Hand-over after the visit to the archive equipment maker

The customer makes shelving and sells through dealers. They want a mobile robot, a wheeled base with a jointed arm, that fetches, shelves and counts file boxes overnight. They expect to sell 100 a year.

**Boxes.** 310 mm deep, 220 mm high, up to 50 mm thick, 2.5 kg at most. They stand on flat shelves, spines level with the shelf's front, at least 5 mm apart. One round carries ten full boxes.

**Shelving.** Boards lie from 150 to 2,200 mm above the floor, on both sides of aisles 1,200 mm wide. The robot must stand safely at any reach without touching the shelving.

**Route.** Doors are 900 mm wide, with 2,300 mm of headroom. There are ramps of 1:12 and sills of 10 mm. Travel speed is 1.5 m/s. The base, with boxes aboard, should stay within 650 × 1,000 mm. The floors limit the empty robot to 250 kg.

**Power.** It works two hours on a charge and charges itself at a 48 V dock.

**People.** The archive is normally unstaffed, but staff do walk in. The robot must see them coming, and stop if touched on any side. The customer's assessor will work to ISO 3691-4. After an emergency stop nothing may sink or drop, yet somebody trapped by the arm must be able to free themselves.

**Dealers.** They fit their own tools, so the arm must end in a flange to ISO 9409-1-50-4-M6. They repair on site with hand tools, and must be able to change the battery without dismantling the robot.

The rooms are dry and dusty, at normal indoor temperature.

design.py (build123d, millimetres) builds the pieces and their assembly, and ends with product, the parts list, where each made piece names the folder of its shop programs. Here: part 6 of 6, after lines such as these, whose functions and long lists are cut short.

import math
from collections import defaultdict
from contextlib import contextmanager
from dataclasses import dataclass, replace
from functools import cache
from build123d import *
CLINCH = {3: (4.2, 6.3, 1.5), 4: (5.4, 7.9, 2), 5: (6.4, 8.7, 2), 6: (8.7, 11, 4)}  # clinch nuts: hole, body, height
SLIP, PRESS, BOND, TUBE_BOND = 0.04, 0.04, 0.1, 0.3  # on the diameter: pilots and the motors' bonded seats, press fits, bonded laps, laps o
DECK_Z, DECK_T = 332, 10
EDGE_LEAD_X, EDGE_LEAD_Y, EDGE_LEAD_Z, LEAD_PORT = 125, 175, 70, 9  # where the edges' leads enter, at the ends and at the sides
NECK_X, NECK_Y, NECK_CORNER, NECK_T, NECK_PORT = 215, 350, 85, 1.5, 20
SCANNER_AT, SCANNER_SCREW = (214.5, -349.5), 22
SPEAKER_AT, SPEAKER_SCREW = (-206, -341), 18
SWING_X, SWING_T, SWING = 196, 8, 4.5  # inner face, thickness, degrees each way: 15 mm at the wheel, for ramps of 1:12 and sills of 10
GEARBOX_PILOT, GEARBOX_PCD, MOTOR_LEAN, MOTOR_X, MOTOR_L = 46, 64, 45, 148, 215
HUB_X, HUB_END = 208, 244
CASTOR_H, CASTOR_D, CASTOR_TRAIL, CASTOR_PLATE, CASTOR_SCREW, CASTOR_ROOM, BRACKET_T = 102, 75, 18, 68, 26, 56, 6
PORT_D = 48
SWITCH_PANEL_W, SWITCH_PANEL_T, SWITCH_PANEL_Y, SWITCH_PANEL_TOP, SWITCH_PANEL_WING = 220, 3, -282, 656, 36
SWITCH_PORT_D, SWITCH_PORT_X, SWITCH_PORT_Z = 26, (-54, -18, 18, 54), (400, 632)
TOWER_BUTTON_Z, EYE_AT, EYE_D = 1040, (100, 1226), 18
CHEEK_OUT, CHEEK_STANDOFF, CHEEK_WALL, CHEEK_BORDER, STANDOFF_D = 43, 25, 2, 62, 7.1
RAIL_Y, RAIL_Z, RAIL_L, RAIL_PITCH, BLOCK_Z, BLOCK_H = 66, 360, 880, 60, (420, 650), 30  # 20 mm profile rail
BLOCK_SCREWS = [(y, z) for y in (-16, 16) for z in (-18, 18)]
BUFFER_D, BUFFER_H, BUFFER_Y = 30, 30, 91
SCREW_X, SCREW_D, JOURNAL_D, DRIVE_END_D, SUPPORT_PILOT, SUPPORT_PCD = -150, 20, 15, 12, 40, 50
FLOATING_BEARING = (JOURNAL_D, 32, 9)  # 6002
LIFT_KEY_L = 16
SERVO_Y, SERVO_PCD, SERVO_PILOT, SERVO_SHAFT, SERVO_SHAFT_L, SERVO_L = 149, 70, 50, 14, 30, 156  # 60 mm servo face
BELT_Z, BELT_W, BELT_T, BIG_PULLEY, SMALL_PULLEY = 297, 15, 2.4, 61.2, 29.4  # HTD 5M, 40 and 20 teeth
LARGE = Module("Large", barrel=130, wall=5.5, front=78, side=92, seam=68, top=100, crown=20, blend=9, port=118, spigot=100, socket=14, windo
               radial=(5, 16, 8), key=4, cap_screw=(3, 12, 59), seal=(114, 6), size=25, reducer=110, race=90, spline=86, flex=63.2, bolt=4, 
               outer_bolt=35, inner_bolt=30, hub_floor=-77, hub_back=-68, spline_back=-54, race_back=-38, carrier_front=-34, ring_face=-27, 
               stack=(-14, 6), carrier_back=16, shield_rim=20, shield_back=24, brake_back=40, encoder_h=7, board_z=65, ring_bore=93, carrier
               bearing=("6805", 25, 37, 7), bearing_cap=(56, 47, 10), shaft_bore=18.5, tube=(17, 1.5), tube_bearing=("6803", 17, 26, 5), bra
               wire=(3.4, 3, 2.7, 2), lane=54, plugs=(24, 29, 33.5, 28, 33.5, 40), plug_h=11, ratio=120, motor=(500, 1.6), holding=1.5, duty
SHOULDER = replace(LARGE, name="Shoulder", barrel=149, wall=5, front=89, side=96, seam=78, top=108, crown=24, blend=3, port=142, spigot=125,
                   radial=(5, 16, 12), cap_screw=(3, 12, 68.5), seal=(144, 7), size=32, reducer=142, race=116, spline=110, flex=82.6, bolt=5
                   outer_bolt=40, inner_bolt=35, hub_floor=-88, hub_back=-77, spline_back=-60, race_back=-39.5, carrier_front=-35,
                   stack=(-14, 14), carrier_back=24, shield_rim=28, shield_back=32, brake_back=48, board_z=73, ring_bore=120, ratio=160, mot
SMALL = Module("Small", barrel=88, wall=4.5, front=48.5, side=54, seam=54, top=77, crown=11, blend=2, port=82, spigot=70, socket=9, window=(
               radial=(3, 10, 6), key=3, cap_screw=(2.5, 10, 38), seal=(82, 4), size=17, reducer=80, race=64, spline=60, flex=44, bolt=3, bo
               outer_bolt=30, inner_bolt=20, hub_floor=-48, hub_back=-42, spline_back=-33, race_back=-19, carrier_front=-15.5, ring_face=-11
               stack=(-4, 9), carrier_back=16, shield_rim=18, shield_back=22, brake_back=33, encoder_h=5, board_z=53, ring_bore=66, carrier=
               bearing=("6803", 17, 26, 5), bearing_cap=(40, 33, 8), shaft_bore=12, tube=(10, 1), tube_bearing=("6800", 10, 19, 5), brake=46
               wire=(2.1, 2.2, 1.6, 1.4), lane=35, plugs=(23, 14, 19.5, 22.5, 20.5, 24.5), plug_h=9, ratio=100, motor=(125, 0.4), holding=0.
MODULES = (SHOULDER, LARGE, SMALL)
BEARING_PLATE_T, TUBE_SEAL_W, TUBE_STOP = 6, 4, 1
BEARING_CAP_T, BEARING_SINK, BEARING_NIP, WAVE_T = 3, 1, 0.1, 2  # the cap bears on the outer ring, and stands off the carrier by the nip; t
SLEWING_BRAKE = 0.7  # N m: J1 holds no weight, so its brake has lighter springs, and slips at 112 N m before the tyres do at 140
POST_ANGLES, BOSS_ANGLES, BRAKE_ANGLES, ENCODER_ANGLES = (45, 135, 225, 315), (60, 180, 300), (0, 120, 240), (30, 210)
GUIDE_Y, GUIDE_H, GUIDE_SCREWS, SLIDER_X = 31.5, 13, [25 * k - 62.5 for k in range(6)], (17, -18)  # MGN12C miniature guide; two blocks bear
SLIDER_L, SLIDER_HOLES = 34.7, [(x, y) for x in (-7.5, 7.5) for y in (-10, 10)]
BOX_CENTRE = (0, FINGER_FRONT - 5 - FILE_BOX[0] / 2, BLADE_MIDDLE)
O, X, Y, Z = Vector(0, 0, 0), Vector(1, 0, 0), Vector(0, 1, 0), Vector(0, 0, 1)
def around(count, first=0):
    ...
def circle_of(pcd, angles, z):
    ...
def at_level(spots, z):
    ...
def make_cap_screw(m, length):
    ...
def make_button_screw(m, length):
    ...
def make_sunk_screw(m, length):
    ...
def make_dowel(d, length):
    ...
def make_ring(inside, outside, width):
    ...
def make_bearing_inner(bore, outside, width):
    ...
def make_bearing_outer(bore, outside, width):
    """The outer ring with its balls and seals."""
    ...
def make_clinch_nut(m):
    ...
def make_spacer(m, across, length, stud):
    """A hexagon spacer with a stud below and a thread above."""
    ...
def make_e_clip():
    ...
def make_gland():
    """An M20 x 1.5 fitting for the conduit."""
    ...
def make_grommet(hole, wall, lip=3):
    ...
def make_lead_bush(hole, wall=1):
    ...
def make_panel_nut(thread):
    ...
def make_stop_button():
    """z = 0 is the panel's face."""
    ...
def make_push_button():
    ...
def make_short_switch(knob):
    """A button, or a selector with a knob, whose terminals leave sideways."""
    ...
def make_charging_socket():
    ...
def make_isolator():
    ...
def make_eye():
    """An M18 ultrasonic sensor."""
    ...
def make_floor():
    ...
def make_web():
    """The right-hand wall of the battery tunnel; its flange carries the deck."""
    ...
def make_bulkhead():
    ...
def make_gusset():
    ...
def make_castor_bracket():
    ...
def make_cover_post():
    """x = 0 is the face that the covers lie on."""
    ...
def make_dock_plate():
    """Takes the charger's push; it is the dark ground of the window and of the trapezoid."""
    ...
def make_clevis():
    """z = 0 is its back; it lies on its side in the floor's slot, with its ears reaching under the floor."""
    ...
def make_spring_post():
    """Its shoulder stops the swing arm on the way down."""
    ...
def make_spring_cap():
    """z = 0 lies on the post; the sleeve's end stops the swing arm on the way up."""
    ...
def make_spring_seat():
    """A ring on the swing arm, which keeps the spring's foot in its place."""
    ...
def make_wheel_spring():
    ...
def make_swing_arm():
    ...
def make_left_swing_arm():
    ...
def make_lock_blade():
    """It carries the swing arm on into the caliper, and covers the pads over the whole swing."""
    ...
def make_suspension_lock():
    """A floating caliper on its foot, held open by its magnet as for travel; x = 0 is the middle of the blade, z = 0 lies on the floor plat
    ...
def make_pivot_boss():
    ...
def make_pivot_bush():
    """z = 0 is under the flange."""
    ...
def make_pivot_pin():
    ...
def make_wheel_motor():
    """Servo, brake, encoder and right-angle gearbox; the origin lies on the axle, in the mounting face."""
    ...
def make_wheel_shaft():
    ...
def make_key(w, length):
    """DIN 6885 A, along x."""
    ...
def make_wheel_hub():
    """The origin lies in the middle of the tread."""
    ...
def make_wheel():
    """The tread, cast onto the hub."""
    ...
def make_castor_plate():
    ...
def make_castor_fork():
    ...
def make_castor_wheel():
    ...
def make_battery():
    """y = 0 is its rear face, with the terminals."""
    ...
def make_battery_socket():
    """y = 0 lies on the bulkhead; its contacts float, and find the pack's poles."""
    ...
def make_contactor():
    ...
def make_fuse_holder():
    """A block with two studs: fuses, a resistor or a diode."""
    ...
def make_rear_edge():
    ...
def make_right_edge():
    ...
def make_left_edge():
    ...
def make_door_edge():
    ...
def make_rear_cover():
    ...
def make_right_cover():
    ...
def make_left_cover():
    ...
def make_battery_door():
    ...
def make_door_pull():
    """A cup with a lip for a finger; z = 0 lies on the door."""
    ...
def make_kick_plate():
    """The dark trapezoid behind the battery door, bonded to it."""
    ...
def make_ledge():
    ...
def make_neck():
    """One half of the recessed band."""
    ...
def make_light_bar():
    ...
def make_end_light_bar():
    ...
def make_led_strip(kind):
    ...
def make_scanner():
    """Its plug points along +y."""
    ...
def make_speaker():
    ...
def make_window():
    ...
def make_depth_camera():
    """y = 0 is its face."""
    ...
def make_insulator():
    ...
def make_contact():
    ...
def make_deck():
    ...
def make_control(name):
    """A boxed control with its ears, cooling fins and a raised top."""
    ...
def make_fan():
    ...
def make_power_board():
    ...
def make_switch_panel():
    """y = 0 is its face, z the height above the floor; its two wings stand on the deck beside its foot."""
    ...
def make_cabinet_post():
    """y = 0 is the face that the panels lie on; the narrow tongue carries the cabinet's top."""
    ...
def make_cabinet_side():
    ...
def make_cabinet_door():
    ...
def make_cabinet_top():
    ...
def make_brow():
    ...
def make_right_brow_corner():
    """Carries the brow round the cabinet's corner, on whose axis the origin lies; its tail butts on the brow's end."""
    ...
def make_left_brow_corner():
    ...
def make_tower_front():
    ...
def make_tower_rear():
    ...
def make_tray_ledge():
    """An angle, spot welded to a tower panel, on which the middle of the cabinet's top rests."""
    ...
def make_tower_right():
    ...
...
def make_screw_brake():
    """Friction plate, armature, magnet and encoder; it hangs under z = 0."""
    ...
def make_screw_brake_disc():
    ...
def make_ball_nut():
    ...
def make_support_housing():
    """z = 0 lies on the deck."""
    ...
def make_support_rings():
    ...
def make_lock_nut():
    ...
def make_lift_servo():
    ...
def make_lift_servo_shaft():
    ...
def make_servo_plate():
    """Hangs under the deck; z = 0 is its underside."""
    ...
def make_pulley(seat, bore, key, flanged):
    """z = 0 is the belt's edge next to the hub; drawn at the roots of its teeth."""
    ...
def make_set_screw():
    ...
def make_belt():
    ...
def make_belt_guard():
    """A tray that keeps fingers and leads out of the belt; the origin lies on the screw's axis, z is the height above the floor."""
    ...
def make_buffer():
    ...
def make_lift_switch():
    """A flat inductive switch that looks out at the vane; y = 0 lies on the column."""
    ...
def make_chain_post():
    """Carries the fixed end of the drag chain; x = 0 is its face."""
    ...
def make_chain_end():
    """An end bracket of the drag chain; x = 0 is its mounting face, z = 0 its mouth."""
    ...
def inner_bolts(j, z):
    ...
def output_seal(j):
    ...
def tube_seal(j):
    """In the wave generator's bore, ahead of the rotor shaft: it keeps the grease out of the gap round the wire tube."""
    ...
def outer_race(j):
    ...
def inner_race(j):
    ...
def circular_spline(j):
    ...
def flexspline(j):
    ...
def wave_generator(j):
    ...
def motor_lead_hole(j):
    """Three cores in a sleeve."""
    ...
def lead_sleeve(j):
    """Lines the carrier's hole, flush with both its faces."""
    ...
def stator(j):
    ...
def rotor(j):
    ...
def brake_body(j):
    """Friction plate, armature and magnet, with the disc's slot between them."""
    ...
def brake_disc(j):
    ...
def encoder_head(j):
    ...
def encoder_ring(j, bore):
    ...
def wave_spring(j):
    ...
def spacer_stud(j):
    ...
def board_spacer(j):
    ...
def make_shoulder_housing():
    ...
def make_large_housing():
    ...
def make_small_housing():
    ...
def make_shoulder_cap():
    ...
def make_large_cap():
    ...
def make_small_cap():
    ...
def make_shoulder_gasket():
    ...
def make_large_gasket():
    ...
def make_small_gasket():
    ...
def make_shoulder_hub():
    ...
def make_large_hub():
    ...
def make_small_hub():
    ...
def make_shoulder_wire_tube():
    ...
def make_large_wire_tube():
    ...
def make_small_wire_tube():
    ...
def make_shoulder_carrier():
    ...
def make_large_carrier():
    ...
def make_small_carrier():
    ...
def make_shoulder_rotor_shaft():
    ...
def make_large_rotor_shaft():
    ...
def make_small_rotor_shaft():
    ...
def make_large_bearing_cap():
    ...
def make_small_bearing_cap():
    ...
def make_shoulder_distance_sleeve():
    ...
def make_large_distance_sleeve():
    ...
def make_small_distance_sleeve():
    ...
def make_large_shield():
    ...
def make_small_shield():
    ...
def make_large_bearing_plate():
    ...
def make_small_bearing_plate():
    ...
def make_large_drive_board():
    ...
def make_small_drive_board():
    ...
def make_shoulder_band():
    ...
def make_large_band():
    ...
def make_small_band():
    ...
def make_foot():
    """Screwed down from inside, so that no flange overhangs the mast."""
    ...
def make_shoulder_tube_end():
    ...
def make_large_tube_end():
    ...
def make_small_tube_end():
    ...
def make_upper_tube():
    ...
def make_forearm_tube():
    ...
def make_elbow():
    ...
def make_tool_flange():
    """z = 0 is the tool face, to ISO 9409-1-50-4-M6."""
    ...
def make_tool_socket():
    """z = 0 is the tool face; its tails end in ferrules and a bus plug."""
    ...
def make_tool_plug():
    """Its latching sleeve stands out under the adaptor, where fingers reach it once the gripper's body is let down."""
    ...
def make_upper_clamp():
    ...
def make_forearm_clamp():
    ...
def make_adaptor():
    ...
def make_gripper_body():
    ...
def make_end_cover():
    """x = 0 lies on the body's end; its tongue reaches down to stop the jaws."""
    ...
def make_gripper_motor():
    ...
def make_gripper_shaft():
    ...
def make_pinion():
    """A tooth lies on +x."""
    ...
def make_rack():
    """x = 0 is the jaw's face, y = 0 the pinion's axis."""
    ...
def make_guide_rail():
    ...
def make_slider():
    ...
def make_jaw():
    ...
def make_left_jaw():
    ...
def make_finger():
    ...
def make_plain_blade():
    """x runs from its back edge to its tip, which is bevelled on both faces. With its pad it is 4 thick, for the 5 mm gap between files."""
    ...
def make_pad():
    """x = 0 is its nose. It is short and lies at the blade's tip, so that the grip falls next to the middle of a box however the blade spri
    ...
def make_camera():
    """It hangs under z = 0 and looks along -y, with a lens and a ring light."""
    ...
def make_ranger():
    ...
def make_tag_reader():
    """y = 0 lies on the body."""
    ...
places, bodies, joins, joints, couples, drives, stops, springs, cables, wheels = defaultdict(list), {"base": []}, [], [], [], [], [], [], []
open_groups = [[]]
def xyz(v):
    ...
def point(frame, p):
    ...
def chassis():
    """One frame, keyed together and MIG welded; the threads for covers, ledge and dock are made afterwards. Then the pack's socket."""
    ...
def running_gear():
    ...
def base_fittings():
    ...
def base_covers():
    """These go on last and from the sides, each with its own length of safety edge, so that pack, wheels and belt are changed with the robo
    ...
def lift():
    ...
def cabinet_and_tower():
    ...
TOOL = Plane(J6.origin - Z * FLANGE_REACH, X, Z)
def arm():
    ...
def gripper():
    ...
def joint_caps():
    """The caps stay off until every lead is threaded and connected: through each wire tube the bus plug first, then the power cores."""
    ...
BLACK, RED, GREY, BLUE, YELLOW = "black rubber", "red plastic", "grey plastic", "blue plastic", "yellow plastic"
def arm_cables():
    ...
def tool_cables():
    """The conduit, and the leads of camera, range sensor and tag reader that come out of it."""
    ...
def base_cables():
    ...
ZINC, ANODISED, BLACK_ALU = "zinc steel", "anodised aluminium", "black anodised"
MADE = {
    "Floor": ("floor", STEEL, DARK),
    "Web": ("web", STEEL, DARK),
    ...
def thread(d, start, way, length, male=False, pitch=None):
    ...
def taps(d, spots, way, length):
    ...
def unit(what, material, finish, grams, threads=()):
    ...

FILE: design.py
def module_parts(j):
    """What is bought for one size of joint; grams of the shoulder's, the large and the small one."""
    n, m, (watts, torque) = j.name, j.small_screw, j.motor
    motor = f"frameless servo motor {j.stator} x {j.stack[1] - j.stack[0]} mm, 48 V {watts} W, {torque} N m"
    reducer = f"strain wave reducer size {j.size}, {j.ratio}:1, hat type, with crossed-roller output bearing"
    brake = f"spring-applied disc brake 24 V, {j.holding} N m"
    incremental, absolute = f"incremental ring encoder {j.encoder} mm, 5 V", f"absolute ring encoder {j.encoder} mm, 19 bit, 5 V"
    length = j.board_z - j.shield_rim
    rows = {"stator": (motor, "copper", "copper", 620, 480, 145), "rotor": (motor, "steel", "dark grey steel", 340, 250, 40),
            "flexspline": (reducer, "steel", "steel", 260, 150, 58), "wave generator": (reducer, "steel", "steel", 390, 190, 50), "outer race": (reducer, "steel", "steel", 720, 360, 160),
            "inner race": (reducer, "steel", "steel", 720, 360, 140), "circular spline": (reducer, "steel", "steel", 480, 270, 80),
            "brake": (brake, "steel", "blackened steel", 300, 300, 90), "brake disc": (brake, "steel", "steel", 40, 40, 14),
            "motor encoder": (incremental, "PBT-GF30", "black plastic", 12, 12, 5), "motor encoder ring": (incremental, "steel", "steel", 14, 14, 4),
            "joint encoder": (absolute, "PBT-GF30", "blue plastic", 12, 12, 5), "joint encoder ring": (absolute, "steel", "steel", 18, 18, 6),
            "seal": (f"rotary shaft seal {j.spigot} x {j.seal[0]} x {j.seal[1]} NBR", "rubber NBR", BLACK, 26, 14, 6),
            "tube seal": (f"rotary shaft seal {j.tube[0]} x {j.bearing[1] - 1} x {TUBE_SEAL_W} FKM", "rubber FKM", BLACK, 1.2, 1.2, 0.7),
            "lead bush": (f"cable bush for a hole of {j.tube[0] - 2 * j.tube[1]:g} mm", "rubber EPDM", BLACK, 0.7, 0.7, 0.4),
            "lead sleeve": (f"silicone sleeve {motor_lead_hole(j)} x 0.75", "silicone", "white rubber", 0.2, 0.2, 0.1),
            "wave spring": (f"wave spring washer for a {j.bearing[0]} bearing, free height 3.2, {70 if j is SMALL else 100} N at {WAVE_T} mm", "spring steel", "blackened steel", 1, 1, 0.5),
            "spacer": (f"hexagon spacer M{m} x {length}, male and female", "brass C360", "brass", 9, 9, 4)}
    threads = {"inner race": taps(j.bolt, inner_bolts(j, j.spline_back), Z, 9), "brake": taps(2, circle_of(j.encoder_pcd, ENCODER_ANGLES, j.brake_back), -Z, 6),
               "spacer": [thread(m, O, -Z, spacer_stud(j), True), thread(m, Z * length, -Z, 7)]}
    parts = {f"{n} {name}": unit(what, material, finish, grams[MODULES.index(j)], threads.get(name, ())) for name, (what, material, finish, *grams) in rows.items()}
    return {**parts, **{f"{n} {kind} {part}": {"bought": f"BEARING {size[0]}"} for kind, size in (("bearing", j.bearing), ("tube bearing", j.tube_bearing)) for part in ("inner", "outer")}}

def bought_parts():
    gear_motor = "servo gear motor 48 V 400 W with brake, encoder, second sine-cosine safety encoder and right-angle planetary gearbox 15:1"
    wheel = "drive wheel 160 x 40, polyurethane on aluminium, bore 20 with keyway"
    castor, rail, guide = f"swivel castor {CASTOR_D} mm, polyurethane, 100 kg", "linear guide, 20 mm profile rail with blocks", "miniature linear guide, 12 mm rail with two blocks"
    screw, support = "ball screw 20 x 10 with flanged nut and machined ends", "fixed ball screw support FK15 with paired angular-contact bearings"
    servo, small_servo = "servo motor 60 mm, 48 V 400 W with brake, absolute encoder and second sine-cosine safety encoder", "servo gear motor 32 mm, 48 V 20 W, 2 N m, with brake, encoder and driver"
    edge, brake = "safety switching edge 24 V, two-channel, bent to size on its carrier strip", "spring-applied disc brake 24 V, 4 N m, with ring encoder, bore 17 with keyway"
    connector, slewing = "keyed push-pull connector 60 V 5 A, five poles: flanged socket with tails, and cable plug", f"spring-applied disc brake 24 V, {SLEWING_BRAKE} N m"
    panel = [thread(22, O, -Z, 14, True, 1)]
    return {
        "Pivot bush": unit("flanged bronze bush 12 x 14 x 12", "sintered bronze", "bronze", 6),
        "E-clip": {"bought": "DIN6799 9"},
        "Wheel motor": unit(gear_motor, "aluminium", "dark grey paint", 3100, taps(6, [(0, p.X, p.Y) for p in circle_of(GEARBOX_PCD, around(4, 45), 0)], -X, 14)),
        "Wheel shaft": unit(gear_motor, "steel", "steel", 330, [thread(8, X * (HUB_END - SWING_X - 0.5), -X, 19)]),
        "Key": unit("parallel key DIN 6885 A 6 x 6 x 25", "steel C45", "steel", 7),
        **{f"Key {w}x{LIFT_KEY_L}": unit(f"parallel key DIN 6885 A {w} x {w} x {LIFT_KEY_L}", "steel C45", "steel", grams) for w, grams in ((4, 2), (5, 3))},
        "Drive wheel": unit(wheel, "TPU", "dark grey rubber", 280), "Drive wheel hub": unit(wheel, "aluminium", "aluminium", 700),
        "Suspension lock": unit("floating caliper brake for a 3 mm blade, spring-applied, opened by a magnet 24 V 10 W, holding 600 N", "aluminium", "blackened steel", 900),
        "Slewing brake": unit(slewing, "steel", "blackened steel", 300, taps(2, circle_of(SHOULDER.encoder_pcd, ENCODER_ANGLES, SHOULDER.brake_back), -Z, 6)), "Slewing brake disc": unit(slewing, "steel", "steel", 40),
        "Axle washer": unit("washer ISO 7093 M8", "steel", ZINC, 6),
        "Castor plate": unit(castor, "steel", ZINC, 230), "Castor fork": unit(castor, "steel", ZINC, 250), "Castor wheel": unit(castor, "TPU", "dark grey rubber", 110),
        **{f"{side} safety edge": unit(f"{edge}, {length} long", "rubber EPDM", BLACK, grams) for side, length, grams in (("Rear", 810, 480), ("Right", 740, 440), ("Left", 740, 440), ("Door", 350, 210))},
        "Contactor": unit("DC contactor 48 V 100 A, coil 24 V, with mirror contact and terminal covers", "PBT-GF30", "black plastic", 220),
        "Fuse block": unit("covered fuse block 58 V with a main fuse of 80 A and a second of 10 A", "PBT-GF30", "black plastic", 90),
        "Precharge resistor": unit("PTC precharge resistor 22 ohm 60 V in a holder with studs", "PBT-GF30", "black plastic", 70),
        "Charge relay": unit("DC contactor 48 V 50 A, coil 24 V, with mirror contact and terminal covers", "PBT-GF30", "black plastic", 200),
        "Charge diode": unit("ideal-diode module 100 V 50 A", "aluminium", "black anodised", 90),
        "Charge fuse block": unit("covered fuse block 58 V with a fuse of 30 A and a second of 20 A", "PBT-GF30", "black plastic", 80),
        "Battery socket": unit("blind-mate socket 60 V 100 A, four poles and three signal contacts", "PBT-GF30", "black plastic", 160),
        "Battery": unit("lithium iron phosphate battery pack 48 V 40 Ah with its own fuse, protection board, thermistors and charge gauge on CAN", "steel", "blue paint", 21000),
        "Door pull": unit("flush finger pull for a 22 mm hole", "ABS", "black plastic", 2),
        "Depth camera": unit("depth camera 5 V 2 W", "aluminium", "aluminium", 75),
        "Push button": unit("push button 22 mm, 24 V", "PA6", "black plastic", 25, panel),
        "Charging socket": unit("panel socket 22 mm, 60 V 20 A, two power and two pilot contacts, with dust cap", "PA6", "grey plastic", 40, panel),
        "Release button": unit("shrouded push button 22 mm, short body, three make contacts, 24 V", "PA6", "black plastic", 18, panel),
        "Brake selector": unit("coded selector switch 22 mm, short body, eight positions, 24 V", "PA6", "black plastic", 20, panel),
        "Main switch": unit("rotary switch 22 mm, 60 V 10 A", "PA6", "grey plastic", 45, panel),
        "Stop button": unit("emergency stop button 22 mm, two break contacts, 24 V", "PA6", "#8c1216 plastic", 50, panel),
        "Panel nut M22": unit("panel nut M22 x 1", "PA6", "black plastic", 2, [thread(22, O, Z, 4, False, 1)]),
        "Panel nut M18": unit("panel nut M18 x 1", "brass C360", "nickel", 6, [thread(EYE_D, O, Z, 4, False, 1)]),
        "Proximity sensor": unit("ultrasonic sensor M18, 24 V", "PBT-GF30", "black plastic", 30, [thread(EYE_D, O, -Z, 38, True, 1)]),
        **{name: unit(f"self-adhesive LED strip 24 V {watts} W, green", "silicone", "#2fe89a plastic", grams) for name, watts, grams in (("LED strip", 1.2, 3.5), ("End LED strip", 0.8, 2.5))},
        "Laser scanner": unit("safety laser scanner 275 degrees, 24 V 4 W", "aluminium", "black paint", 520, taps(4, [(s * SCANNER_SCREW, 0, 0) for s in (-1, 1)], Z, 9)),
        "Speaker": unit("boxed loudspeaker 8 ohm 5 W", "ABS", "black plastic", 90, taps(4, [(s * SPEAKER_SCREW, 0, 0) for s in (-1, 1)], -Z, 9)),
        "Screw support": unit(support, "steel", "blackened steel", 270), "Screw support rings": unit(support, "steel", "steel", 90),
        "Buffer": unit(f"polyurethane buffer {BUFFER_D} x {BUFFER_H} with M8 stud", "TPU", BLACK, 34, [thread(8, O, -Z, 9, True)]),
        "Screw brake": unit(brake, "steel", "blackened steel", 620), "Screw brake disc": unit(brake, "steel", "steel", 130),
        "Lift rail": unit(rail, "steel", "steel", 1950), "Lift block": unit(rail, "steel", "steel", 300, taps(5, [(BLOCK_H, y, z) for y, z in BLOCK_SCREWS], -X, 6)),
        "Lift switch": unit("flat inductive proximity switch 24 V, 3 mm range", "PBT-GF30", "yellow plastic", 10),
        "Ball screw": unit(screw, "steel", "steel", 2200, [thread(JOURNAL_D, Z * (BELT_Z + BELT_W + 2), Z, 11, True, 1)]), "Ball nut": unit(screw, "steel", "steel", 370),
        "Lock nut": unit("bearing lock nut M15 x 1", "steel", "blackened steel", 18, [thread(JOURNAL_D, O, -Z, 8, False, 1)]),
        "Chain end": unit("drag chain end bracket", "PA6", "black plastic", 20),
        "Floating bearing inner": {"bought": "BEARING 6002"}, "Floating bearing outer": {"bought": "BEARING 6002"},
        "Lift servo": unit(servo, "aluminium", "black paint", 1300), "Lift servo shaft": unit(servo, "steel", "steel", 450),
        "Screw pulley": unit("toothed pulley HTD 5M, 40 teeth, bore 12 with keyway", "aluminium", "aluminium", 150, [thread(4, (6, 0, -6), X, 8)]),
        "Servo pulley": unit("toothed pulley HTD 5M, 20 teeth, bore 14 with keyway", "aluminium", "aluminium", 40, [thread(4, (7, 0, -6), X, 7)]),
        "Set screw": {"bought": "ISO4026 M4x8"},
        "Lift belt": unit("toothed belt HTD 450-5M-15", "rubber CR", BLACK, 26),
        "Grommet": unit("open grommet for a 48 mm hole", "rubber EPDM", BLACK, 6),
        "Panel grommet": unit(f"open grommet for a {SWITCH_PORT_D} mm hole", "rubber EPDM", BLACK, 2.5),
        "Neck grommet": unit("open grommet for a 20 mm hole", "rubber EPDM", BLACK, 1),
        "Lead bush": unit("cable bush for a 9 mm hole", "rubber EPDM", BLACK, 0.5),
        "Slot washer": unit("washer ISO 7093 M6", "steel", ZINC, 3),
        "Fan": unit("fan 80 mm with guard, 24 V 2 W", "PBT-GF30", "black plastic", 80),
        **{f"Clinch nut M{m}": {"bought": f"CLINCH M{m}"} for m in CLINCH}, "Cheek standoff": {"bought": f"STANDOFF M4x{CHEEK_STANDOFF}"},
        "Board spacer": unit("hexagon spacer M3 x 10, male and female", "brass C360", "brass", 2, [thread(3, O, -Z, 6, True), thread(3, Z * 10, -Z, 7)]),
        "Arm controller": unit("DC-fed robot motion controller 48 V 30 A with CAN master, current limit, safe stop inputs, 24 V brake feed-through and brake chopper", "aluminium", "dark grey paint", 4200),
        "Servo drive": unit("servo drive 48 V 15 A, 30 A peak, with 24 V logic supply, safe brake output, and two-channel inputs for safe stop 1 and safe torque off", "aluminium", "black paint", 450),
        "Braking resistor": unit("braking resistor 10 ohm 100 W with thermal cut-out", "aluminium", "aluminium", 200),
        "Computer": unit("fanless industrial computer 24 V 40 W", "aluminium", "aluminium", 1400),
        "Converter": unit("DC-DC converter 48 V to 24 V 240 W with fused outputs", "aluminium", "aluminium", 850),
        "Safety controller": unit("safety controller 24 V 10 W with speed monitor for four encoders and switched 24 V outputs", "PC", "yellow plastic", 700),
        "Router": unit("network switch with radio, 24 V 5 W", "aluminium", "blue paint", 260),
        "Inertial sensor": unit("inertial sensor 5 V", "aluminium", "red paint", 50),
        "Reserve battery": unit("reserve battery 24 V 38 W h, lithium iron phosphate, with charger, 24 V pass-through and a contact input that switches its cells on", "aluminium", "dark grey paint", 550),
        "Conduit gland": unit("conduit fitting M20 x 1.5", "PA6", "black plastic", 14, [thread(20, O, -Z, 8, True, 1.5)]),
        "Tool socket": unit(connector, "brass C360", "nickel", 16), "Tool plug": unit(connector, "brass C360", "nickel", 18),
        "Gripper motor": unit(small_servo, "steel", "black paint", 230, taps(3, [(s * 13, 0, 0) for s in (-1, 1)], Z, 6)), "Gripper motor shaft": unit(small_servo, "steel", "steel", 12),
        "Guide rail": unit(guide, "stainless steel", "steel", 97), "Slider": unit(guide, "stainless steel", "steel", 34, taps(3, at_level(SLIDER_HOLES, -GUIDE_H), Z, 3.5)),
        "Tag reader": unit("RFID reader 24 V 3 W", "ABS", "dark grey plastic", 110),
        "Camera": unit("industrial camera with lens and ring light, 24 V 6 W", "aluminium", "dark grey paint", 190, taps(3, [(0, s * 12, 0) for s in (-1, 1)], -Z, 6)),
        "Range sensor": unit("laser range sensor 24 V 1 W", "PC", "#c8503c plastic", 40, taps(3, [(s * 14, -6, 0) for s in (-1, 1)], -Z, 6)),
        **module_parts(SHOULDER), **module_parts(LARGE), **module_parts(SMALL)}


def piece_list():
    standards = {"Cap": "ISO4762", "Button": "ISO7380", "Sunk": "ISO10642", "Dowel": "ISO2338"}
    pieces = {name: {"folder": folder, "material": material, "finish": finish} for name, (folder, material, finish) in MADE.items()}
    pieces.update(bought_parts())
    for name in places:
        if name not in pieces:
            kind, *_, size = name.split()
            pieces[name] = {"bought": f"{standards[kind]} {size}", **({"finish": "stainless steel"} if kind == "Button" else {})}
    return {name: pieces[name] for name in places}


def lay_out():
    for stage in (chassis, running_gear, base_fittings, lift, cabinet_and_tower, arm, gripper, joint_caps, base_covers, base_cables, arm_cables, tool_cables):
        stage()


def placed(name, part):
    return [place * part for place in places[name]]


if __name__ == "__main__":
    lay_out()
    assembly = Compound(children=[
        *placed("Floor", make_floor()),  # Floor
        *placed("Spring post", make_spring_post()),  # Spring post
        *placed("Clevis", make_clevis()),  # Clevis
        *placed("Castor bracket", make_castor_bracket()),  # Castor bracket
        *placed("Web", make_web()),  # Web
        *placed("Clinch nut M6", make_clinch_nut(6)),  # Clinch nut M6
        *placed("Bulkhead", make_bulkhead()),  # Bulkhead
        *placed("Gusset", make_gusset()),  # Gusset
        *placed("Dock plate", make_dock_plate()),  # Dock plate
        *placed("Cover post", make_cover_post()),  # Cover post
        *placed("Castor wheel", make_castor_wheel()),  # Castor wheel
        *placed("Castor plate", make_castor_plate()),  # Castor plate
        *placed("Castor fork", make_castor_fork()),  # Castor fork
        *placed("Swing arm", make_swing_arm()),  # Swing arm
        *placed("Left swing arm", make_left_swing_arm()),  # Left swing arm
        *placed("Pivot boss", make_pivot_boss()),  # Pivot boss
        *placed("Pivot bush", make_pivot_bush()),  # Pivot bush
        *placed("Wheel motor", make_wheel_motor()),  # Wheel motor
        *placed("Wheel shaft", make_wheel_shaft()),  # Wheel shaft
        *placed("Pivot pin", make_pivot_pin()),  # Pivot pin
        *placed("E-clip", make_e_clip()),  # E-clip
        *placed("Key", make_key(6, 25)),  # Key
        *placed("Drive wheel", make_wheel()),  # Drive wheel
        *placed("Drive wheel hub", make_wheel_hub()),  # Drive wheel hub
        *placed("Axle washer", make_ring(8.4, 24, 2)),  # Axle washer
        *placed("Wheel spring", make_wheel_spring()),  # Wheel spring
        *placed("Spring seat", make_spring_seat()),  # Spring seat
        *placed("Lock blade", make_lock_blade()),  # Lock blade
        *placed("Suspension lock", make_suspension_lock()),  # Suspension lock
        *placed("Spring cap", make_spring_cap()),  # Spring cap
        *placed("Lead bush", make_lead_bush(LEAD_PORT)),  # Lead bush
        *placed("Switch panel", make_switch_panel()),  # Switch panel
        *placed("Panel grommet", make_grommet(SWITCH_PORT_D, SWITCH_PANEL_T)),  # Panel grommet
        *placed("Contactor", make_contactor()),  # Contactor
        *placed("Fuse block", make_fuse_holder()),  # Fuse block
        *placed("Precharge resistor", make_fuse_holder()),  # Precharge resistor
        *placed("Charge relay", make_contactor()),  # Charge relay
        *placed("Charge diode", make_fuse_holder()),  # Charge diode
        *placed("Charge fuse block", make_fuse_holder()),  # Charge fuse block
        *placed("Battery socket", make_battery_socket()),  # Battery socket
        *placed("Depth camera", make_depth_camera()),  # Depth camera
        *placed("Window", make_window()),  # Window
        *placed("Insulator", make_insulator()),  # Insulator
        *placed("Charging contact", make_contact()),  # Charging contact
        *placed("Ledge", make_ledge()),  # Ledge
        *placed("Neck", make_neck()),  # Neck
        *placed("Clinch nut M3", make_clinch_nut(3)),  # Clinch nut M3
        *placed("Light bar", make_light_bar()),  # Light bar
        *placed("LED strip", make_led_strip("Side")),  # LED strip
        *placed("End light bar", make_end_light_bar()),  # End light bar
        *placed("End LED strip", make_led_strip("End")),  # End LED strip
        *placed("Stop button", make_stop_button()),  # Stop button
        *placed("Panel nut M22", make_panel_nut(22)),  # Panel nut M22
        *placed("Neck grommet", make_grommet(NECK_PORT, NECK_T, 0.8)),  # Neck grommet
        *placed("Laser scanner", make_scanner()),  # Laser scanner
        *placed("Speaker", make_speaker()),  # Speaker
        *placed("Deck", make_deck()),  # Deck
        *placed("Screw support", make_support_housing()),  # Screw support
        *placed("Screw support rings", make_support_rings()),  # Screw support rings
        *placed("Buffer", make_buffer()),  # Buffer
        *placed("Column", make_column()),  # Column
        *placed("Lift rail", make_rail()),  # Lift rail
        *placed("Lift block", make_rail_block()),  # Lift block
        *placed("Lift switch", make_lift_switch()),  # Lift switch
        *placed("Ball screw", make_ball_screw()),  # Ball screw
        *placed("Ball nut", make_ball_nut()),  # Ball nut
        *placed("Nut bracket", make_nut_bracket()),  # Nut bracket
        *placed("Lock nut", make_lock_nut()),  # Lock nut
        *placed("Carriage", make_carriage()),  # Carriage
        *placed("Switch vane", make_switch_vane()),  # Switch vane
        *placed("Mast", make_mast()),  # Mast
        *placed("Chain end", make_chain_end()),  # Chain end
        *placed("Head plate", make_head_plate()),  # Head plate
        *placed("Screw brake", make_screw_brake()),  # Screw brake
        *placed("Screw brake disc", make_screw_brake_disc()),  # Screw brake disc
        *placed("Key 4x16", make_key(4, LIFT_KEY_L)),  # Key 4x16
        *placed("Key 5x16", make_key(5, LIFT_KEY_L)),  # Key 5x16
        *placed("Floating bearing inner", make_bearing_inner(*FLOATING_BEARING)),  # Floating bearing inner
        *placed("Floating bearing outer", make_bearing_outer(*FLOATING_BEARING)),  # Floating bearing outer
        *placed("Servo plate", make_servo_plate()),  # Servo plate
        *placed("Slot washer", make_ring(6.4, 18, 1.6)),  # Slot washer
        *placed("Lift servo", make_lift_servo()),  # Lift servo
        *placed("Lift servo shaft", make_lift_servo_shaft()),  # Lift servo shaft
        *placed("Screw pulley", make_pulley(BIG_PULLEY, DRIVE_END_D, 4, False)),  # Screw pulley
        *placed("Set screw", make_set_screw()),  # Set screw
        *placed("Servo pulley", make_pulley(SMALL_PULLEY, SERVO_SHAFT, 5, True)),  # Servo pulley
        *placed("Lift belt", make_belt()),  # Lift belt
        *placed("Belt guard", make_belt_guard()),  # Belt guard
        *placed("Grommet", make_grommet(PORT_D, DECK_T)),  # Grommet
        *placed("Chain post", make_chain_post()),  # Chain post
        *placed("Fan", make_fan()),  # Fan
        *placed("Tower front", make_tower_front()),  # Tower front
        *placed("Tray ledge", make_tray_ledge()),  # Tray ledge
        *placed("Clinch nut M5", make_clinch_nut(5)),  # Clinch nut M5
        *placed("Clinch nut M4", make_clinch_nut(4)),  # Clinch nut M4
        *placed("Tower rear", make_tower_rear()),  # Tower rear
        *placed("Arm controller", make_control("Arm controller")),  # Arm controller
        *placed("Servo drive", make_control("Servo drive")),  # Servo drive
        *placed("Braking resistor", make_control("Braking resistor")),  # Braking resistor
        *placed("Computer", make_control("Computer")),  # Computer
        *placed("Converter", make_control("Converter")),  # Converter
        *placed("Safety controller", make_control("Safety controller")),  # Safety controller
        *placed("Router", make_control("Router")),  # Router
        *placed("Inertial sensor", make_control("Inertial sensor")),  # Inertial sensor
        *placed("Reserve battery", make_control("Reserve battery")),  # Reserve battery
        *placed("Board spacer", make_spacer(3, 5.5, 10, 6)),  # Board spacer
        *placed("Power board", make_power_board()),  # Power board
        *placed("Cabinet post", make_cabinet_post()),  # Cabinet post
        *placed("Brow", make_brow()),  # Brow
        *placed("Right brow corner", make_right_brow_corner()),  # Right brow corner
        *placed("Left brow corner", make_left_brow_corner()),  # Left brow corner
        *placed("Cabinet side", make_cabinet_side()),  # Cabinet side
        *placed("Cabinet door", make_cabinet_door()),  # Cabinet door
        *placed("Cabinet top", make_cabinet_top()),  # Cabinet top
        *placed("Proximity sensor", make_eye()),  # Proximity sensor
        *placed("Panel nut M18", make_panel_nut(EYE_D)),  # Panel nut M18
        *placed("Tower right", make_tower_right()),  # Tower right
        *placed("Vent mat", make_vent_mat()),  # Vent mat
        *placed("Tower left", make_tower_left()),  # Tower left
        *placed("Release button", make_short_switch(False)),  # Release button
        *placed("Brake selector", make_short_switch(True)),  # Brake selector
        *placed("Tower lid", make_tower_lid()),  # Tower lid
        *placed("Bin tray", make_bin_tray()),  # Bin tray
        *placed("Cheek standoff", make_ring(4, STANDOFF_D, CHEEK_STANDOFF)),  # Cheek standoff
        *placed("Bin hood", make_bin_hood()),  # Bin hood
        *placed("Divider", make_divider()),  # Divider
        *placed("Sill", make_sill()),  # Sill
        *placed("Right cheek", make_right_cheek()),  # Right cheek
        *placed("Left cheek", make_left_cheek()),  # Left cheek
        *placed("Arm plate", make_arm_plate()),  # Arm plate
        *placed("Foot", make_foot()),  # Foot
        *placed("Conduit gland", make_gland()),  # Conduit gland
        *placed("Shoulder housing", make_shoulder_housing()),  # Shoulder housing
        *placed("Shoulder motor carrier", make_shoulder_carrier()),  # Shoulder motor carrier
        *placed("Shoulder stator", stator(SHOULDER)),  # Shoulder stator
        *placed("Shoulder rotor shaft", make_shoulder_rotor_shaft()),  # Shoulder rotor shaft
        *placed("Shoulder distance sleeve", make_shoulder_distance_sleeve()),  # Shoulder distance sleeve
        *placed("Shoulder rotor", rotor(SHOULDER)),  # Shoulder rotor
        *placed("Slewing brake disc", brake_disc(SHOULDER)),  # Slewing brake disc
        *placed("Slewing brake", brake_body(SHOULDER)),  # Slewing brake
        *placed("Shoulder brake disc", brake_disc(SHOULDER)),  # Shoulder brake disc
        *placed("Shoulder brake", brake_body(SHOULDER)),  # Shoulder brake
        *placed("Shoulder flexspline", flexspline(SHOULDER)),  # Shoulder flexspline
        *placed("Shoulder wave generator", wave_generator(SHOULDER)),  # Shoulder wave generator
        *placed("Shoulder circular spline", circular_spline(SHOULDER)),  # Shoulder circular spline
        *placed("Shoulder outer race", outer_race(SHOULDER)),  # Shoulder outer race
        *placed("Shoulder inner race", inner_race(SHOULDER)),  # Shoulder inner race
        *placed("Shoulder seal", output_seal(SHOULDER)),  # Shoulder seal
        *placed("Shoulder hub", make_shoulder_hub()),  # Shoulder hub
        *placed("Shoulder wire tube", make_shoulder_wire_tube()),  # Shoulder wire tube
        *placed("Shoulder gasket", make_shoulder_gasket()),  # Shoulder gasket
        *placed("Shoulder cap", make_shoulder_cap()),  # Shoulder cap
        *placed("Shoulder band", make_shoulder_band()),  # Shoulder band
        *placed("Shoulder tube end", make_shoulder_tube_end()),  # Shoulder tube end
        *placed("Large housing", make_large_housing()),  # Large housing
        *placed("Large motor carrier", make_large_carrier()),  # Large motor carrier
        *placed("Large lead sleeve", lead_sleeve(LARGE)),  # Large lead sleeve
        *placed("Large stator", stator(LARGE)),  # Large stator
        *placed("Large rotor shaft", make_large_rotor_shaft()),  # Large rotor shaft
        *placed("Large rotor", rotor(LARGE)),  # Large rotor
        *placed("Large bearing inner", make_bearing_inner(*LARGE.bearing[1:])),  # Large bearing inner
        *placed("Large bearing outer", make_bearing_outer(*LARGE.bearing[1:])),  # Large bearing outer
        *placed("Large bearing cap", make_large_bearing_cap()),  # Large bearing cap
        *placed("Large distance sleeve", make_large_distance_sleeve()),  # Large distance sleeve
        *placed("Large wave spring", wave_spring(LARGE)),  # Large wave spring
        *placed("Large end shield", make_large_shield()),  # Large end shield
        *placed("Large spacer", board_spacer(LARGE)),  # Large spacer
        *placed("Large brake disc", brake_disc(LARGE)),  # Large brake disc
        *placed("Large brake", brake_body(LARGE)),  # Large brake
        *placed("Large motor encoder ring", encoder_ring(LARGE, LARGE.bearing[1] - 2)),  # Large motor encoder ring
        *placed("Large motor encoder", encoder_head(LARGE)),  # Large motor encoder
        *placed("Large flexspline", flexspline(LARGE)),  # Large flexspline
        *placed("Large wave generator", wave_generator(LARGE)),  # Large wave generator
        *placed("Large circular spline", circular_spline(LARGE)),  # Large circular spline
        *placed("Large outer race", outer_race(LARGE)),  # Large outer race
        *placed("Large inner race", inner_race(LARGE)),  # Large inner race
        *placed("Large seal", output_seal(LARGE)),  # Large seal
        *placed("Large tube seal", tube_seal(LARGE)),  # Large tube seal
        *placed("Large hub", make_large_hub()),  # Large hub
        *placed("Large wire tube", make_large_wire_tube()),  # Large wire tube
        *placed("Large bearing plate", make_large_bearing_plate()),  # Large bearing plate
        *placed("Large tube bearing inner", make_bearing_inner(*LARGE.tube_bearing[1:])),  # Large tube bearing inner
        *placed("Large tube bearing outer", make_bearing_outer(*LARGE.tube_bearing[1:])),  # Large tube bearing outer
        *placed("Large lead bush", make_lead_bush(LARGE.tube[0] - 2 * LARGE.tube[1])),  # Large lead bush
        *placed("Large joint encoder ring", encoder_ring(LARGE, LARGE.tube[0] + SLIP)),  # Large joint encoder ring
        *placed("Large joint encoder", encoder_head(LARGE)),  # Large joint encoder
        *placed("Large drive board", make_large_drive_board()),  # Large drive board
        *placed("Large gasket", make_large_gasket()),  # Large gasket
        *placed("Large cap", make_large_cap()),  # Large cap
        *placed("Large band", make_large_band()),  # Large band
        *placed("Upper tube", make_upper_tube()),  # Upper tube
        *placed("Upper clamp", make_upper_clamp()),  # Upper clamp
        *placed("Large tube end", make_large_tube_end()),  # Large tube end
        *placed("Elbow", make_elbow()),  # Elbow
        *placed("Forearm tube", make_forearm_tube()),  # Forearm tube
        *placed("Forearm clamp", make_forearm_clamp()),  # Forearm clamp
        *placed("Small tube end", make_small_tube_end()),  # Small tube end
        *placed("Small housing", make_small_housing()),  # Small housing
        *placed("Small motor carrier", make_small_carrier()),  # Small motor carrier
        *placed("Small lead sleeve", lead_sleeve(SMALL)),  # Small lead sleeve
        *placed("Small stator", stator(SMALL)),  # Small stator
        *placed("Small rotor shaft", make_small_rotor_shaft()),  # Small rotor shaft
        *placed("Small rotor", rotor(SMALL)),  # Small rotor
        *placed("Small bearing inner", make_bearing_inner(*SMALL.bearing[1:])),  # Small bearing inner
        *placed("Small bearing outer", make_bearing_outer(*SMALL.bearing[1:])),  # Small bearing outer
        *placed("Small bearing cap", make_small_bearing_cap()),  # Small bearing cap
        *placed("Small distance sleeve", make_small_distance_sleeve()),  # Small distance sleeve
        *placed("Small wave spring", wave_spring(SMALL)),  # Small wave spring
        *placed("Small end shield", make_small_shield()),  # Small end shield
        *placed("Small spacer", board_spacer(SMALL)),  # Small spacer
        *placed("Small brake disc", brake_disc(SMALL)),  # Small brake disc
        *placed("Small brake", brake_body(SMALL)),  # Small brake
        *placed("Small motor encoder ring", encoder_ring(SMALL, SMALL.bearing[1] - 2)),  # Small motor encoder ring
        *placed("Small motor encoder", encoder_head(SMALL)),  # Small motor encoder
        *placed("Small flexspline", flexspline(SMALL)),  # Small flexspline
        *placed("Small wave generator", wave_generator(SMALL)),  # Small wave generator
        *placed("Small circular spline", circular_spline(SMALL)),  # Small circular spline
        *placed("Small outer race", outer_race(SMALL)),  # Small outer race
        *placed("Small inner race", inner_race(SMALL)),  # Small inner race
        *placed("Small seal", output_seal(SMALL)),  # Small seal
        *placed("Small tube seal", tube_seal(SMALL)),  # Small tube seal
        *placed("Small hub", make_small_hub()),  # Small hub
        *placed("Small wire tube", make_small_wire_tube()),  # Small wire tube
        *placed("Small lead bush", make_lead_bush(SMALL.tube[0] - 2 * SMALL.tube[1], 0.5)),  # Small lead bush
        *placed("Small bearing plate", make_small_bearing_plate()),  # Small bearing plate
        *placed("Small tube bearing inner", make_bearing_inner(*SMALL.tube_bearing[1:])),  # Small tube bearing inner
        *placed("Small tube bearing outer", make_bearing_outer(*SMALL.tube_bearing[1:])),  # Small tube bearing outer
        *placed("Small joint encoder ring", encoder_ring(SMALL, SMALL.tube[0] + SLIP)),  # Small joint encoder ring
        *placed("Small joint encoder", encoder_head(SMALL)),  # Small joint encoder
        *placed("Small drive board", make_small_drive_board()),  # Small drive board
        *placed("Small gasket", make_small_gasket()),  # Small gasket
        *placed("Small cap", make_small_cap()),  # Small cap
        *placed("Small band", make_small_band()),  # Small band
        *placed("Tool flange", make_tool_flange()),  # Tool flange
        *placed("Tool socket", make_tool_socket()),  # Tool socket
        *placed("Tool plug", make_tool_plug()),  # Tool plug
        *placed("Adaptor", make_adaptor()),  # Adaptor
        *placed("Gripper body", make_gripper_body()),  # Gripper body
        *placed("Gripper motor", make_gripper_motor()),  # Gripper motor
        *placed("Gripper motor shaft", make_gripper_shaft()),  # Gripper motor shaft
        *placed("Guide rail", make_guide_rail()),  # Guide rail
        *placed("Jaw", make_jaw()),  # Jaw
        *placed("Left jaw", make_left_jaw()),  # Left jaw
        *placed("Rack", make_rack()),  # Rack
        *placed("Slider", make_slider()),  # Slider
        *placed("Pinion", make_pinion()),  # Pinion
        *placed("Finger", make_finger()),  # Finger
        *placed("Pad", make_pad()),  # Pad
        *placed("Plain blade", make_plain_blade()),  # Plain blade
        *placed("End cover", make_end_cover()),  # End cover
        *placed("Tag reader", make_tag_reader()),  # Tag reader
        *placed("Camera", make_camera()),  # Camera
        *placed("Range sensor", make_ranger()),  # Range sensor
        *placed("Battery", make_battery()),  # Battery
        *placed("Rear cover", make_rear_cover()),  # Rear cover
        *placed("Right cover", make_right_cover()),  # Right cover
        *placed("Push button", make_push_button()),  # Push button
        *placed("Charging socket", make_charging_socket()),  # Charging socket
        *placed("Main switch", make_isolator()),  # Main switch
        *placed("Left cover", make_left_cover()),  # Left cover
        *placed("Battery door", make_battery_door()),  # Battery door
        *placed("Kick plate", make_kick_plate()),  # Kick plate
        *placed("Rear safety edge", make_rear_edge()),  # Rear safety edge
        *placed("Right safety edge", make_right_edge()),  # Right safety edge
        *placed("Left safety edge", make_left_edge()),  # Left safety edge
        *placed("Door safety edge", make_door_edge()),  # Door safety edge
        *placed("Door pull", make_door_pull()),  # Door pull
        *placed("Button screw M3x5", make_button_screw(3, 5)),  # Button screw M3x5
        *placed("Button screw M3x14", make_button_screw(3, 14)),  # Button screw M3x14
        *placed("Button screw M4x6", make_button_screw(4, 6)),  # Button screw M4x6
        *placed("Button screw M4x8", make_button_screw(4, 8)),  # Button screw M4x8
        *placed("Button screw M4x10", make_button_screw(4, 10)),  # Button screw M4x10
        *placed("Button screw M4x20", make_button_screw(4, 20)),  # Button screw M4x20
        *placed("Button screw M5x8", make_button_screw(5, 8)),  # Button screw M5x8
        *placed("Button screw M8x25", make_button_screw(8, 25)),  # Button screw M8x25

        *placed("Cap screw M2x20", make_cap_screw(2, 20)),  # Cap screw M2x20
        *placed("Cap screw M2x25", make_cap_screw(2, 25)),  # Cap screw M2x25
        *placed("Cap screw M2.5x6", make_cap_screw(2.5, 6)),  # Cap screw M2.5x6
        *placed("Cap screw M2.5x8", make_cap_screw(2.5, 8)),  # Cap screw M2.5x8
        *placed("Cap screw M2.5x10", make_cap_screw(2.5, 10)),  # Cap screw M2.5x10
        *placed("Cap screw M2.5x12", make_cap_screw(2.5, 12)),  # Cap screw M2.5x12
        *placed("Cap screw M3x6", make_cap_screw(3, 6)),  # Cap screw M3x6
        *placed("Cap screw M3x8", make_cap_screw(3, 8)),  # Cap screw M3x8
        *placed("Cap screw M3x10", make_cap_screw(3, 10)),  # Cap screw M3x10
        *placed("Cap screw M3x12", make_cap_screw(3, 12)),  # Cap screw M3x12
        *placed("Cap screw M3x16", make_cap_screw(3, 16)),  # Cap screw M3x16
        *placed("Cap screw M3x20", make_cap_screw(3, 20)),  # Cap screw M3x20
        *placed("Cap screw M3x30", make_cap_screw(3, 30)),  # Cap screw M3x30
        *placed("Cap screw M4x10", make_cap_screw(4, 10)),  # Cap screw M4x10
        *placed("Cap screw M4x20", make_cap_screw(4, 20)),  # Cap screw M4x20
        *placed("Cap screw M4x25", make_cap_screw(4, 25)),  # Cap screw M4x25
        *placed("Cap screw M4x30", make_cap_screw(4, 30)),  # Cap screw M4x30
        *placed("Cap screw M4x35", make_cap_screw(4, 35)),  # Cap screw M4x35
        *placed("Cap screw M4x45", make_cap_screw(4, 45)),  # Cap screw M4x45
        *placed("Cap screw M5x10", make_cap_screw(5, 10)),  # Cap screw M5x10
        *placed("Cap screw M5x12", make_cap_screw(5, 12)),  # Cap screw M5x12
        *placed("Cap screw M5x14", make_cap_screw(5, 14)),  # Cap screw M5x14
        *placed("Cap screw M5x16", make_cap_screw(5, 16)),  # Cap screw M5x16
        *placed("Cap screw M5x20", make_cap_screw(5, 20)),  # Cap screw M5x20
        *placed("Cap screw M5x25", make_cap_screw(5, 25)),  # Cap screw M5x25
        *placed("Cap screw M5x35", make_cap_screw(5, 35)),  # Cap screw M5x35
        *placed("Cap screw M5x40", make_cap_screw(5, 40)),  # Cap screw M5x40
        *placed("Cap screw M6x10", make_cap_screw(6, 10)),  # Cap screw M6x10
        *placed("Cap screw M6x12", make_cap_screw(6, 12)),  # Cap screw M6x12
        *placed("Cap screw M6x20", make_cap_screw(6, 20)),  # Cap screw M6x20
        *placed("Cap screw M6x25", make_cap_screw(6, 25)),  # Cap screw M6x25
        *placed("Cap screw M8x16", make_cap_screw(8, 16)),  # Cap screw M8x16
        *placed("Cap screw M8x20", make_cap_screw(8, 20)),  # Cap screw M8x20
        *placed("Cap screw M8x30", make_cap_screw(8, 30)),  # Cap screw M8x30
        *placed("Cap screw M8x80", make_cap_screw(8, 80)),  # Cap screw M8x80
        *placed("Sunk screw M3x8", make_sunk_screw(3, 8)),  # Sunk screw M3x8
        *placed("Sunk screw M3x10", make_sunk_screw(3, 10)),  # Sunk screw M3x10
        *placed("Sunk screw M4x12", make_sunk_screw(4, 12)),  # Sunk screw M4x12
        *placed("Sunk screw M4x16", make_sunk_screw(4, 16)),  # Sunk screw M4x16
        *placed("Sunk screw M5x16", make_sunk_screw(5, 16)),  # Sunk screw M5x16
        *placed("Sunk screw M6x16", make_sunk_screw(6, 16)),  # Sunk screw M6x16
        *placed("Sunk screw M8x35", make_sunk_screw(8, 35)),  # Sunk screw M8x35
        *placed("Dowel 3x8", make_dowel(3, 8)),  # Dowel 3x8
        *placed("Dowel 4x8", make_dowel(4, 8)),  # Dowel 4x8
        *placed("Dowel 4x12", make_dowel(4, 12)),  # Dowel 4x12
        *placed("Dowel 6x14", make_dowel(6, 14)),  # Dowel 6x14
        *placed("Dowel 6x20", make_dowel(6, 20)),  # Dowel 6x20
    ])
    product = {
        "name": "Archive robot with lift and six-axis arm",
        "yearly": 100,
        "pieces": piece_list(),
        "bodies": bodies,
        "joins": joins,
        "joints": joints,
        "stops": stops,
        "couples": couples,
        "springs": springs,
        "drives": drives,
        "rolls": {"along": [0, 1, 0], "wheels": wheels},
        "tools": [{"on": "Plain blade-1", "at": xyz(point(TOOL, BOX_CENTRE)), "payload_kg": 2.5}],  # the middle of a full box; the arm also carries the gripper's 4.1 kg
        "carries": [{"on": [f"Bin tray-{k}"], "newtons": 125} for k in (1, 2)],  # five full boxes
        # 48 V, 80 A: pack > socket > main fuse > two contactors in series > power board > arm controller (30 A fuse), three servo drives (20 A each) and the braking resistor (7.5 A).
        #   The first contactor closes first and charges the bus through the resistor across the second, 2.5 A at most; the second follows after half a second.
        #   Fuses and contactors lie behind the cabinet's rear door; drawing the pack makes them dead.
        # Charging: dock contacts (30 A) > relay, and side socket (20 A), each > its own diode > its own fuse > pack, so the pack reaches neither.
        #   The side socket needs no 24 V, so it also charges a pack that has cut itself off. The charger's plug bridges its two pilot contacts, and the safety controller then keeps the wheels' torque off.
        #   The pack's management board reports charge, current and temperature by CAN, through the socket's signal contacts, to the navigation computer, which sends the robot to its dock.
        # 24 V, 10 A: second fuse > main switch > converter > safety controller, computers, router, fans, light bars, and the logic and brakes of the drives; it stays on when the contactors open.
        #   It reaches the safety controller, arm controller and servo drives through the reserve battery, whose own cells feed them only while a release button is held. So a dead pack still sets every brake.
        # Wheel and lift servos: each has one hybrid cable (phases, brake, encoder) to its servo drive, which has the brake output; the drives are on the navigation computer's CAN.
        #   Each also has a safety encoder, wired to the safety controller, which watches speed and standstill, and chooses the scanners' fields by speed.
        # The lift screw's own brake and encoder: safety controller, which sets that brake if screw and servo fall out of step.
        # Suspension locks, 0.4 A each: safety controller, which opens them only to travel, with the arm folded. Base and J1 are ramped at 1.5 m/s2 and 90 N m, within the tyres' grip.
        # Arm, 48 V and CAN: arm controller, which holds the sum to 28 A > drag chain > mast > the drive boards of J1 to J3 in a chain (4 mm2) > a 15 A fuse on J3's board > J4 to J6 (1.5 mm2) > tool socket > gripper servo.
        # Arm's brakes, 24 V, 2 A: safety controller > arm controller > cores of their own in the bus lead > each board's brake switch and, by a diode, its logic. This rail reaches no motor bridge.
        #   Each board has leads to its motor, two encoders and brake.
        # Camera, range sensor and tag reader: vision computer > drag chain > mast > foot > conduit. Depth camera, inertial sensor and speaker: navigation computer.
        # Three stop buttons, four safety edges, two scanners, three lift switches, start, reset and release buttons, brake selectors, pilot and mirror contacts: safety controller.
        #   On a scanner or an edge it drops the safe stop inputs of the three drives and the arm controller, by wire and past both computers. They ramp down, and safe torque off and the drives' brakes
        #   follow at standstill, or at once if the speed doesn't fall. A stop button does so too; then the arm's brakes lose their 24 V and both contactors open.
        #   With the contactors open, holding a release button opens the brakes that the selector beside it names: the wheels', or one joint's. Every board shorts its motor meanwhile, so a joint sinks at a few degrees a second.
        "cables": cables,
        "order": open_groups[0],
        "show": [
            {"move": {"roll": 400}, "seconds": 0.9},
            {"move": {"lift": 300, "J1": -18.1, "J2": -49.2, "J3": 4.2, "J4": 45, "J5": 15, "J6": 108.1, "grip": -7}, "seconds": 1.3},
            {"move": {"J5": 0}, "seconds": 0.2},
            {"move": {"J1": -19.2, "J2": -57.5, "J3": 24.9, "J4": 32.6, "J6": 109.2}, "seconds": 0.5},
            {"move": {"grip": -10}, "seconds": 0.3},
            {"move": {"J1": -16.2, "J2": -41.9, "J3": -12.9, "J4": 54.8, "J6": 106.2}, "seconds": 0.6},
            {"move": {"J1": -102.2, "J2": -72.9, "J3": 32.5, "J4": 40.4, "J6": -77.8}, "seconds": 1.2},
            {"move": {"lift": 10}, "seconds": 0.6},
            {"move": {"J1": -99.8, "J2": -68.5, "J3": 14, "J4": 54.4, "J6": -80.2}, "seconds": 0.4},
            {"move": {"J1": -96, "J2": -68.1, "J3": -2.9, "J4": 71, "J6": -84}, "seconds": 0.4},
            {"move": {"lift": 0, "grip": -7}, "seconds": 0.3},
        ],
        "spec": {"grams": 190000,
                 "volts": 48, "watts": 600, "run_hours": 2},
    }
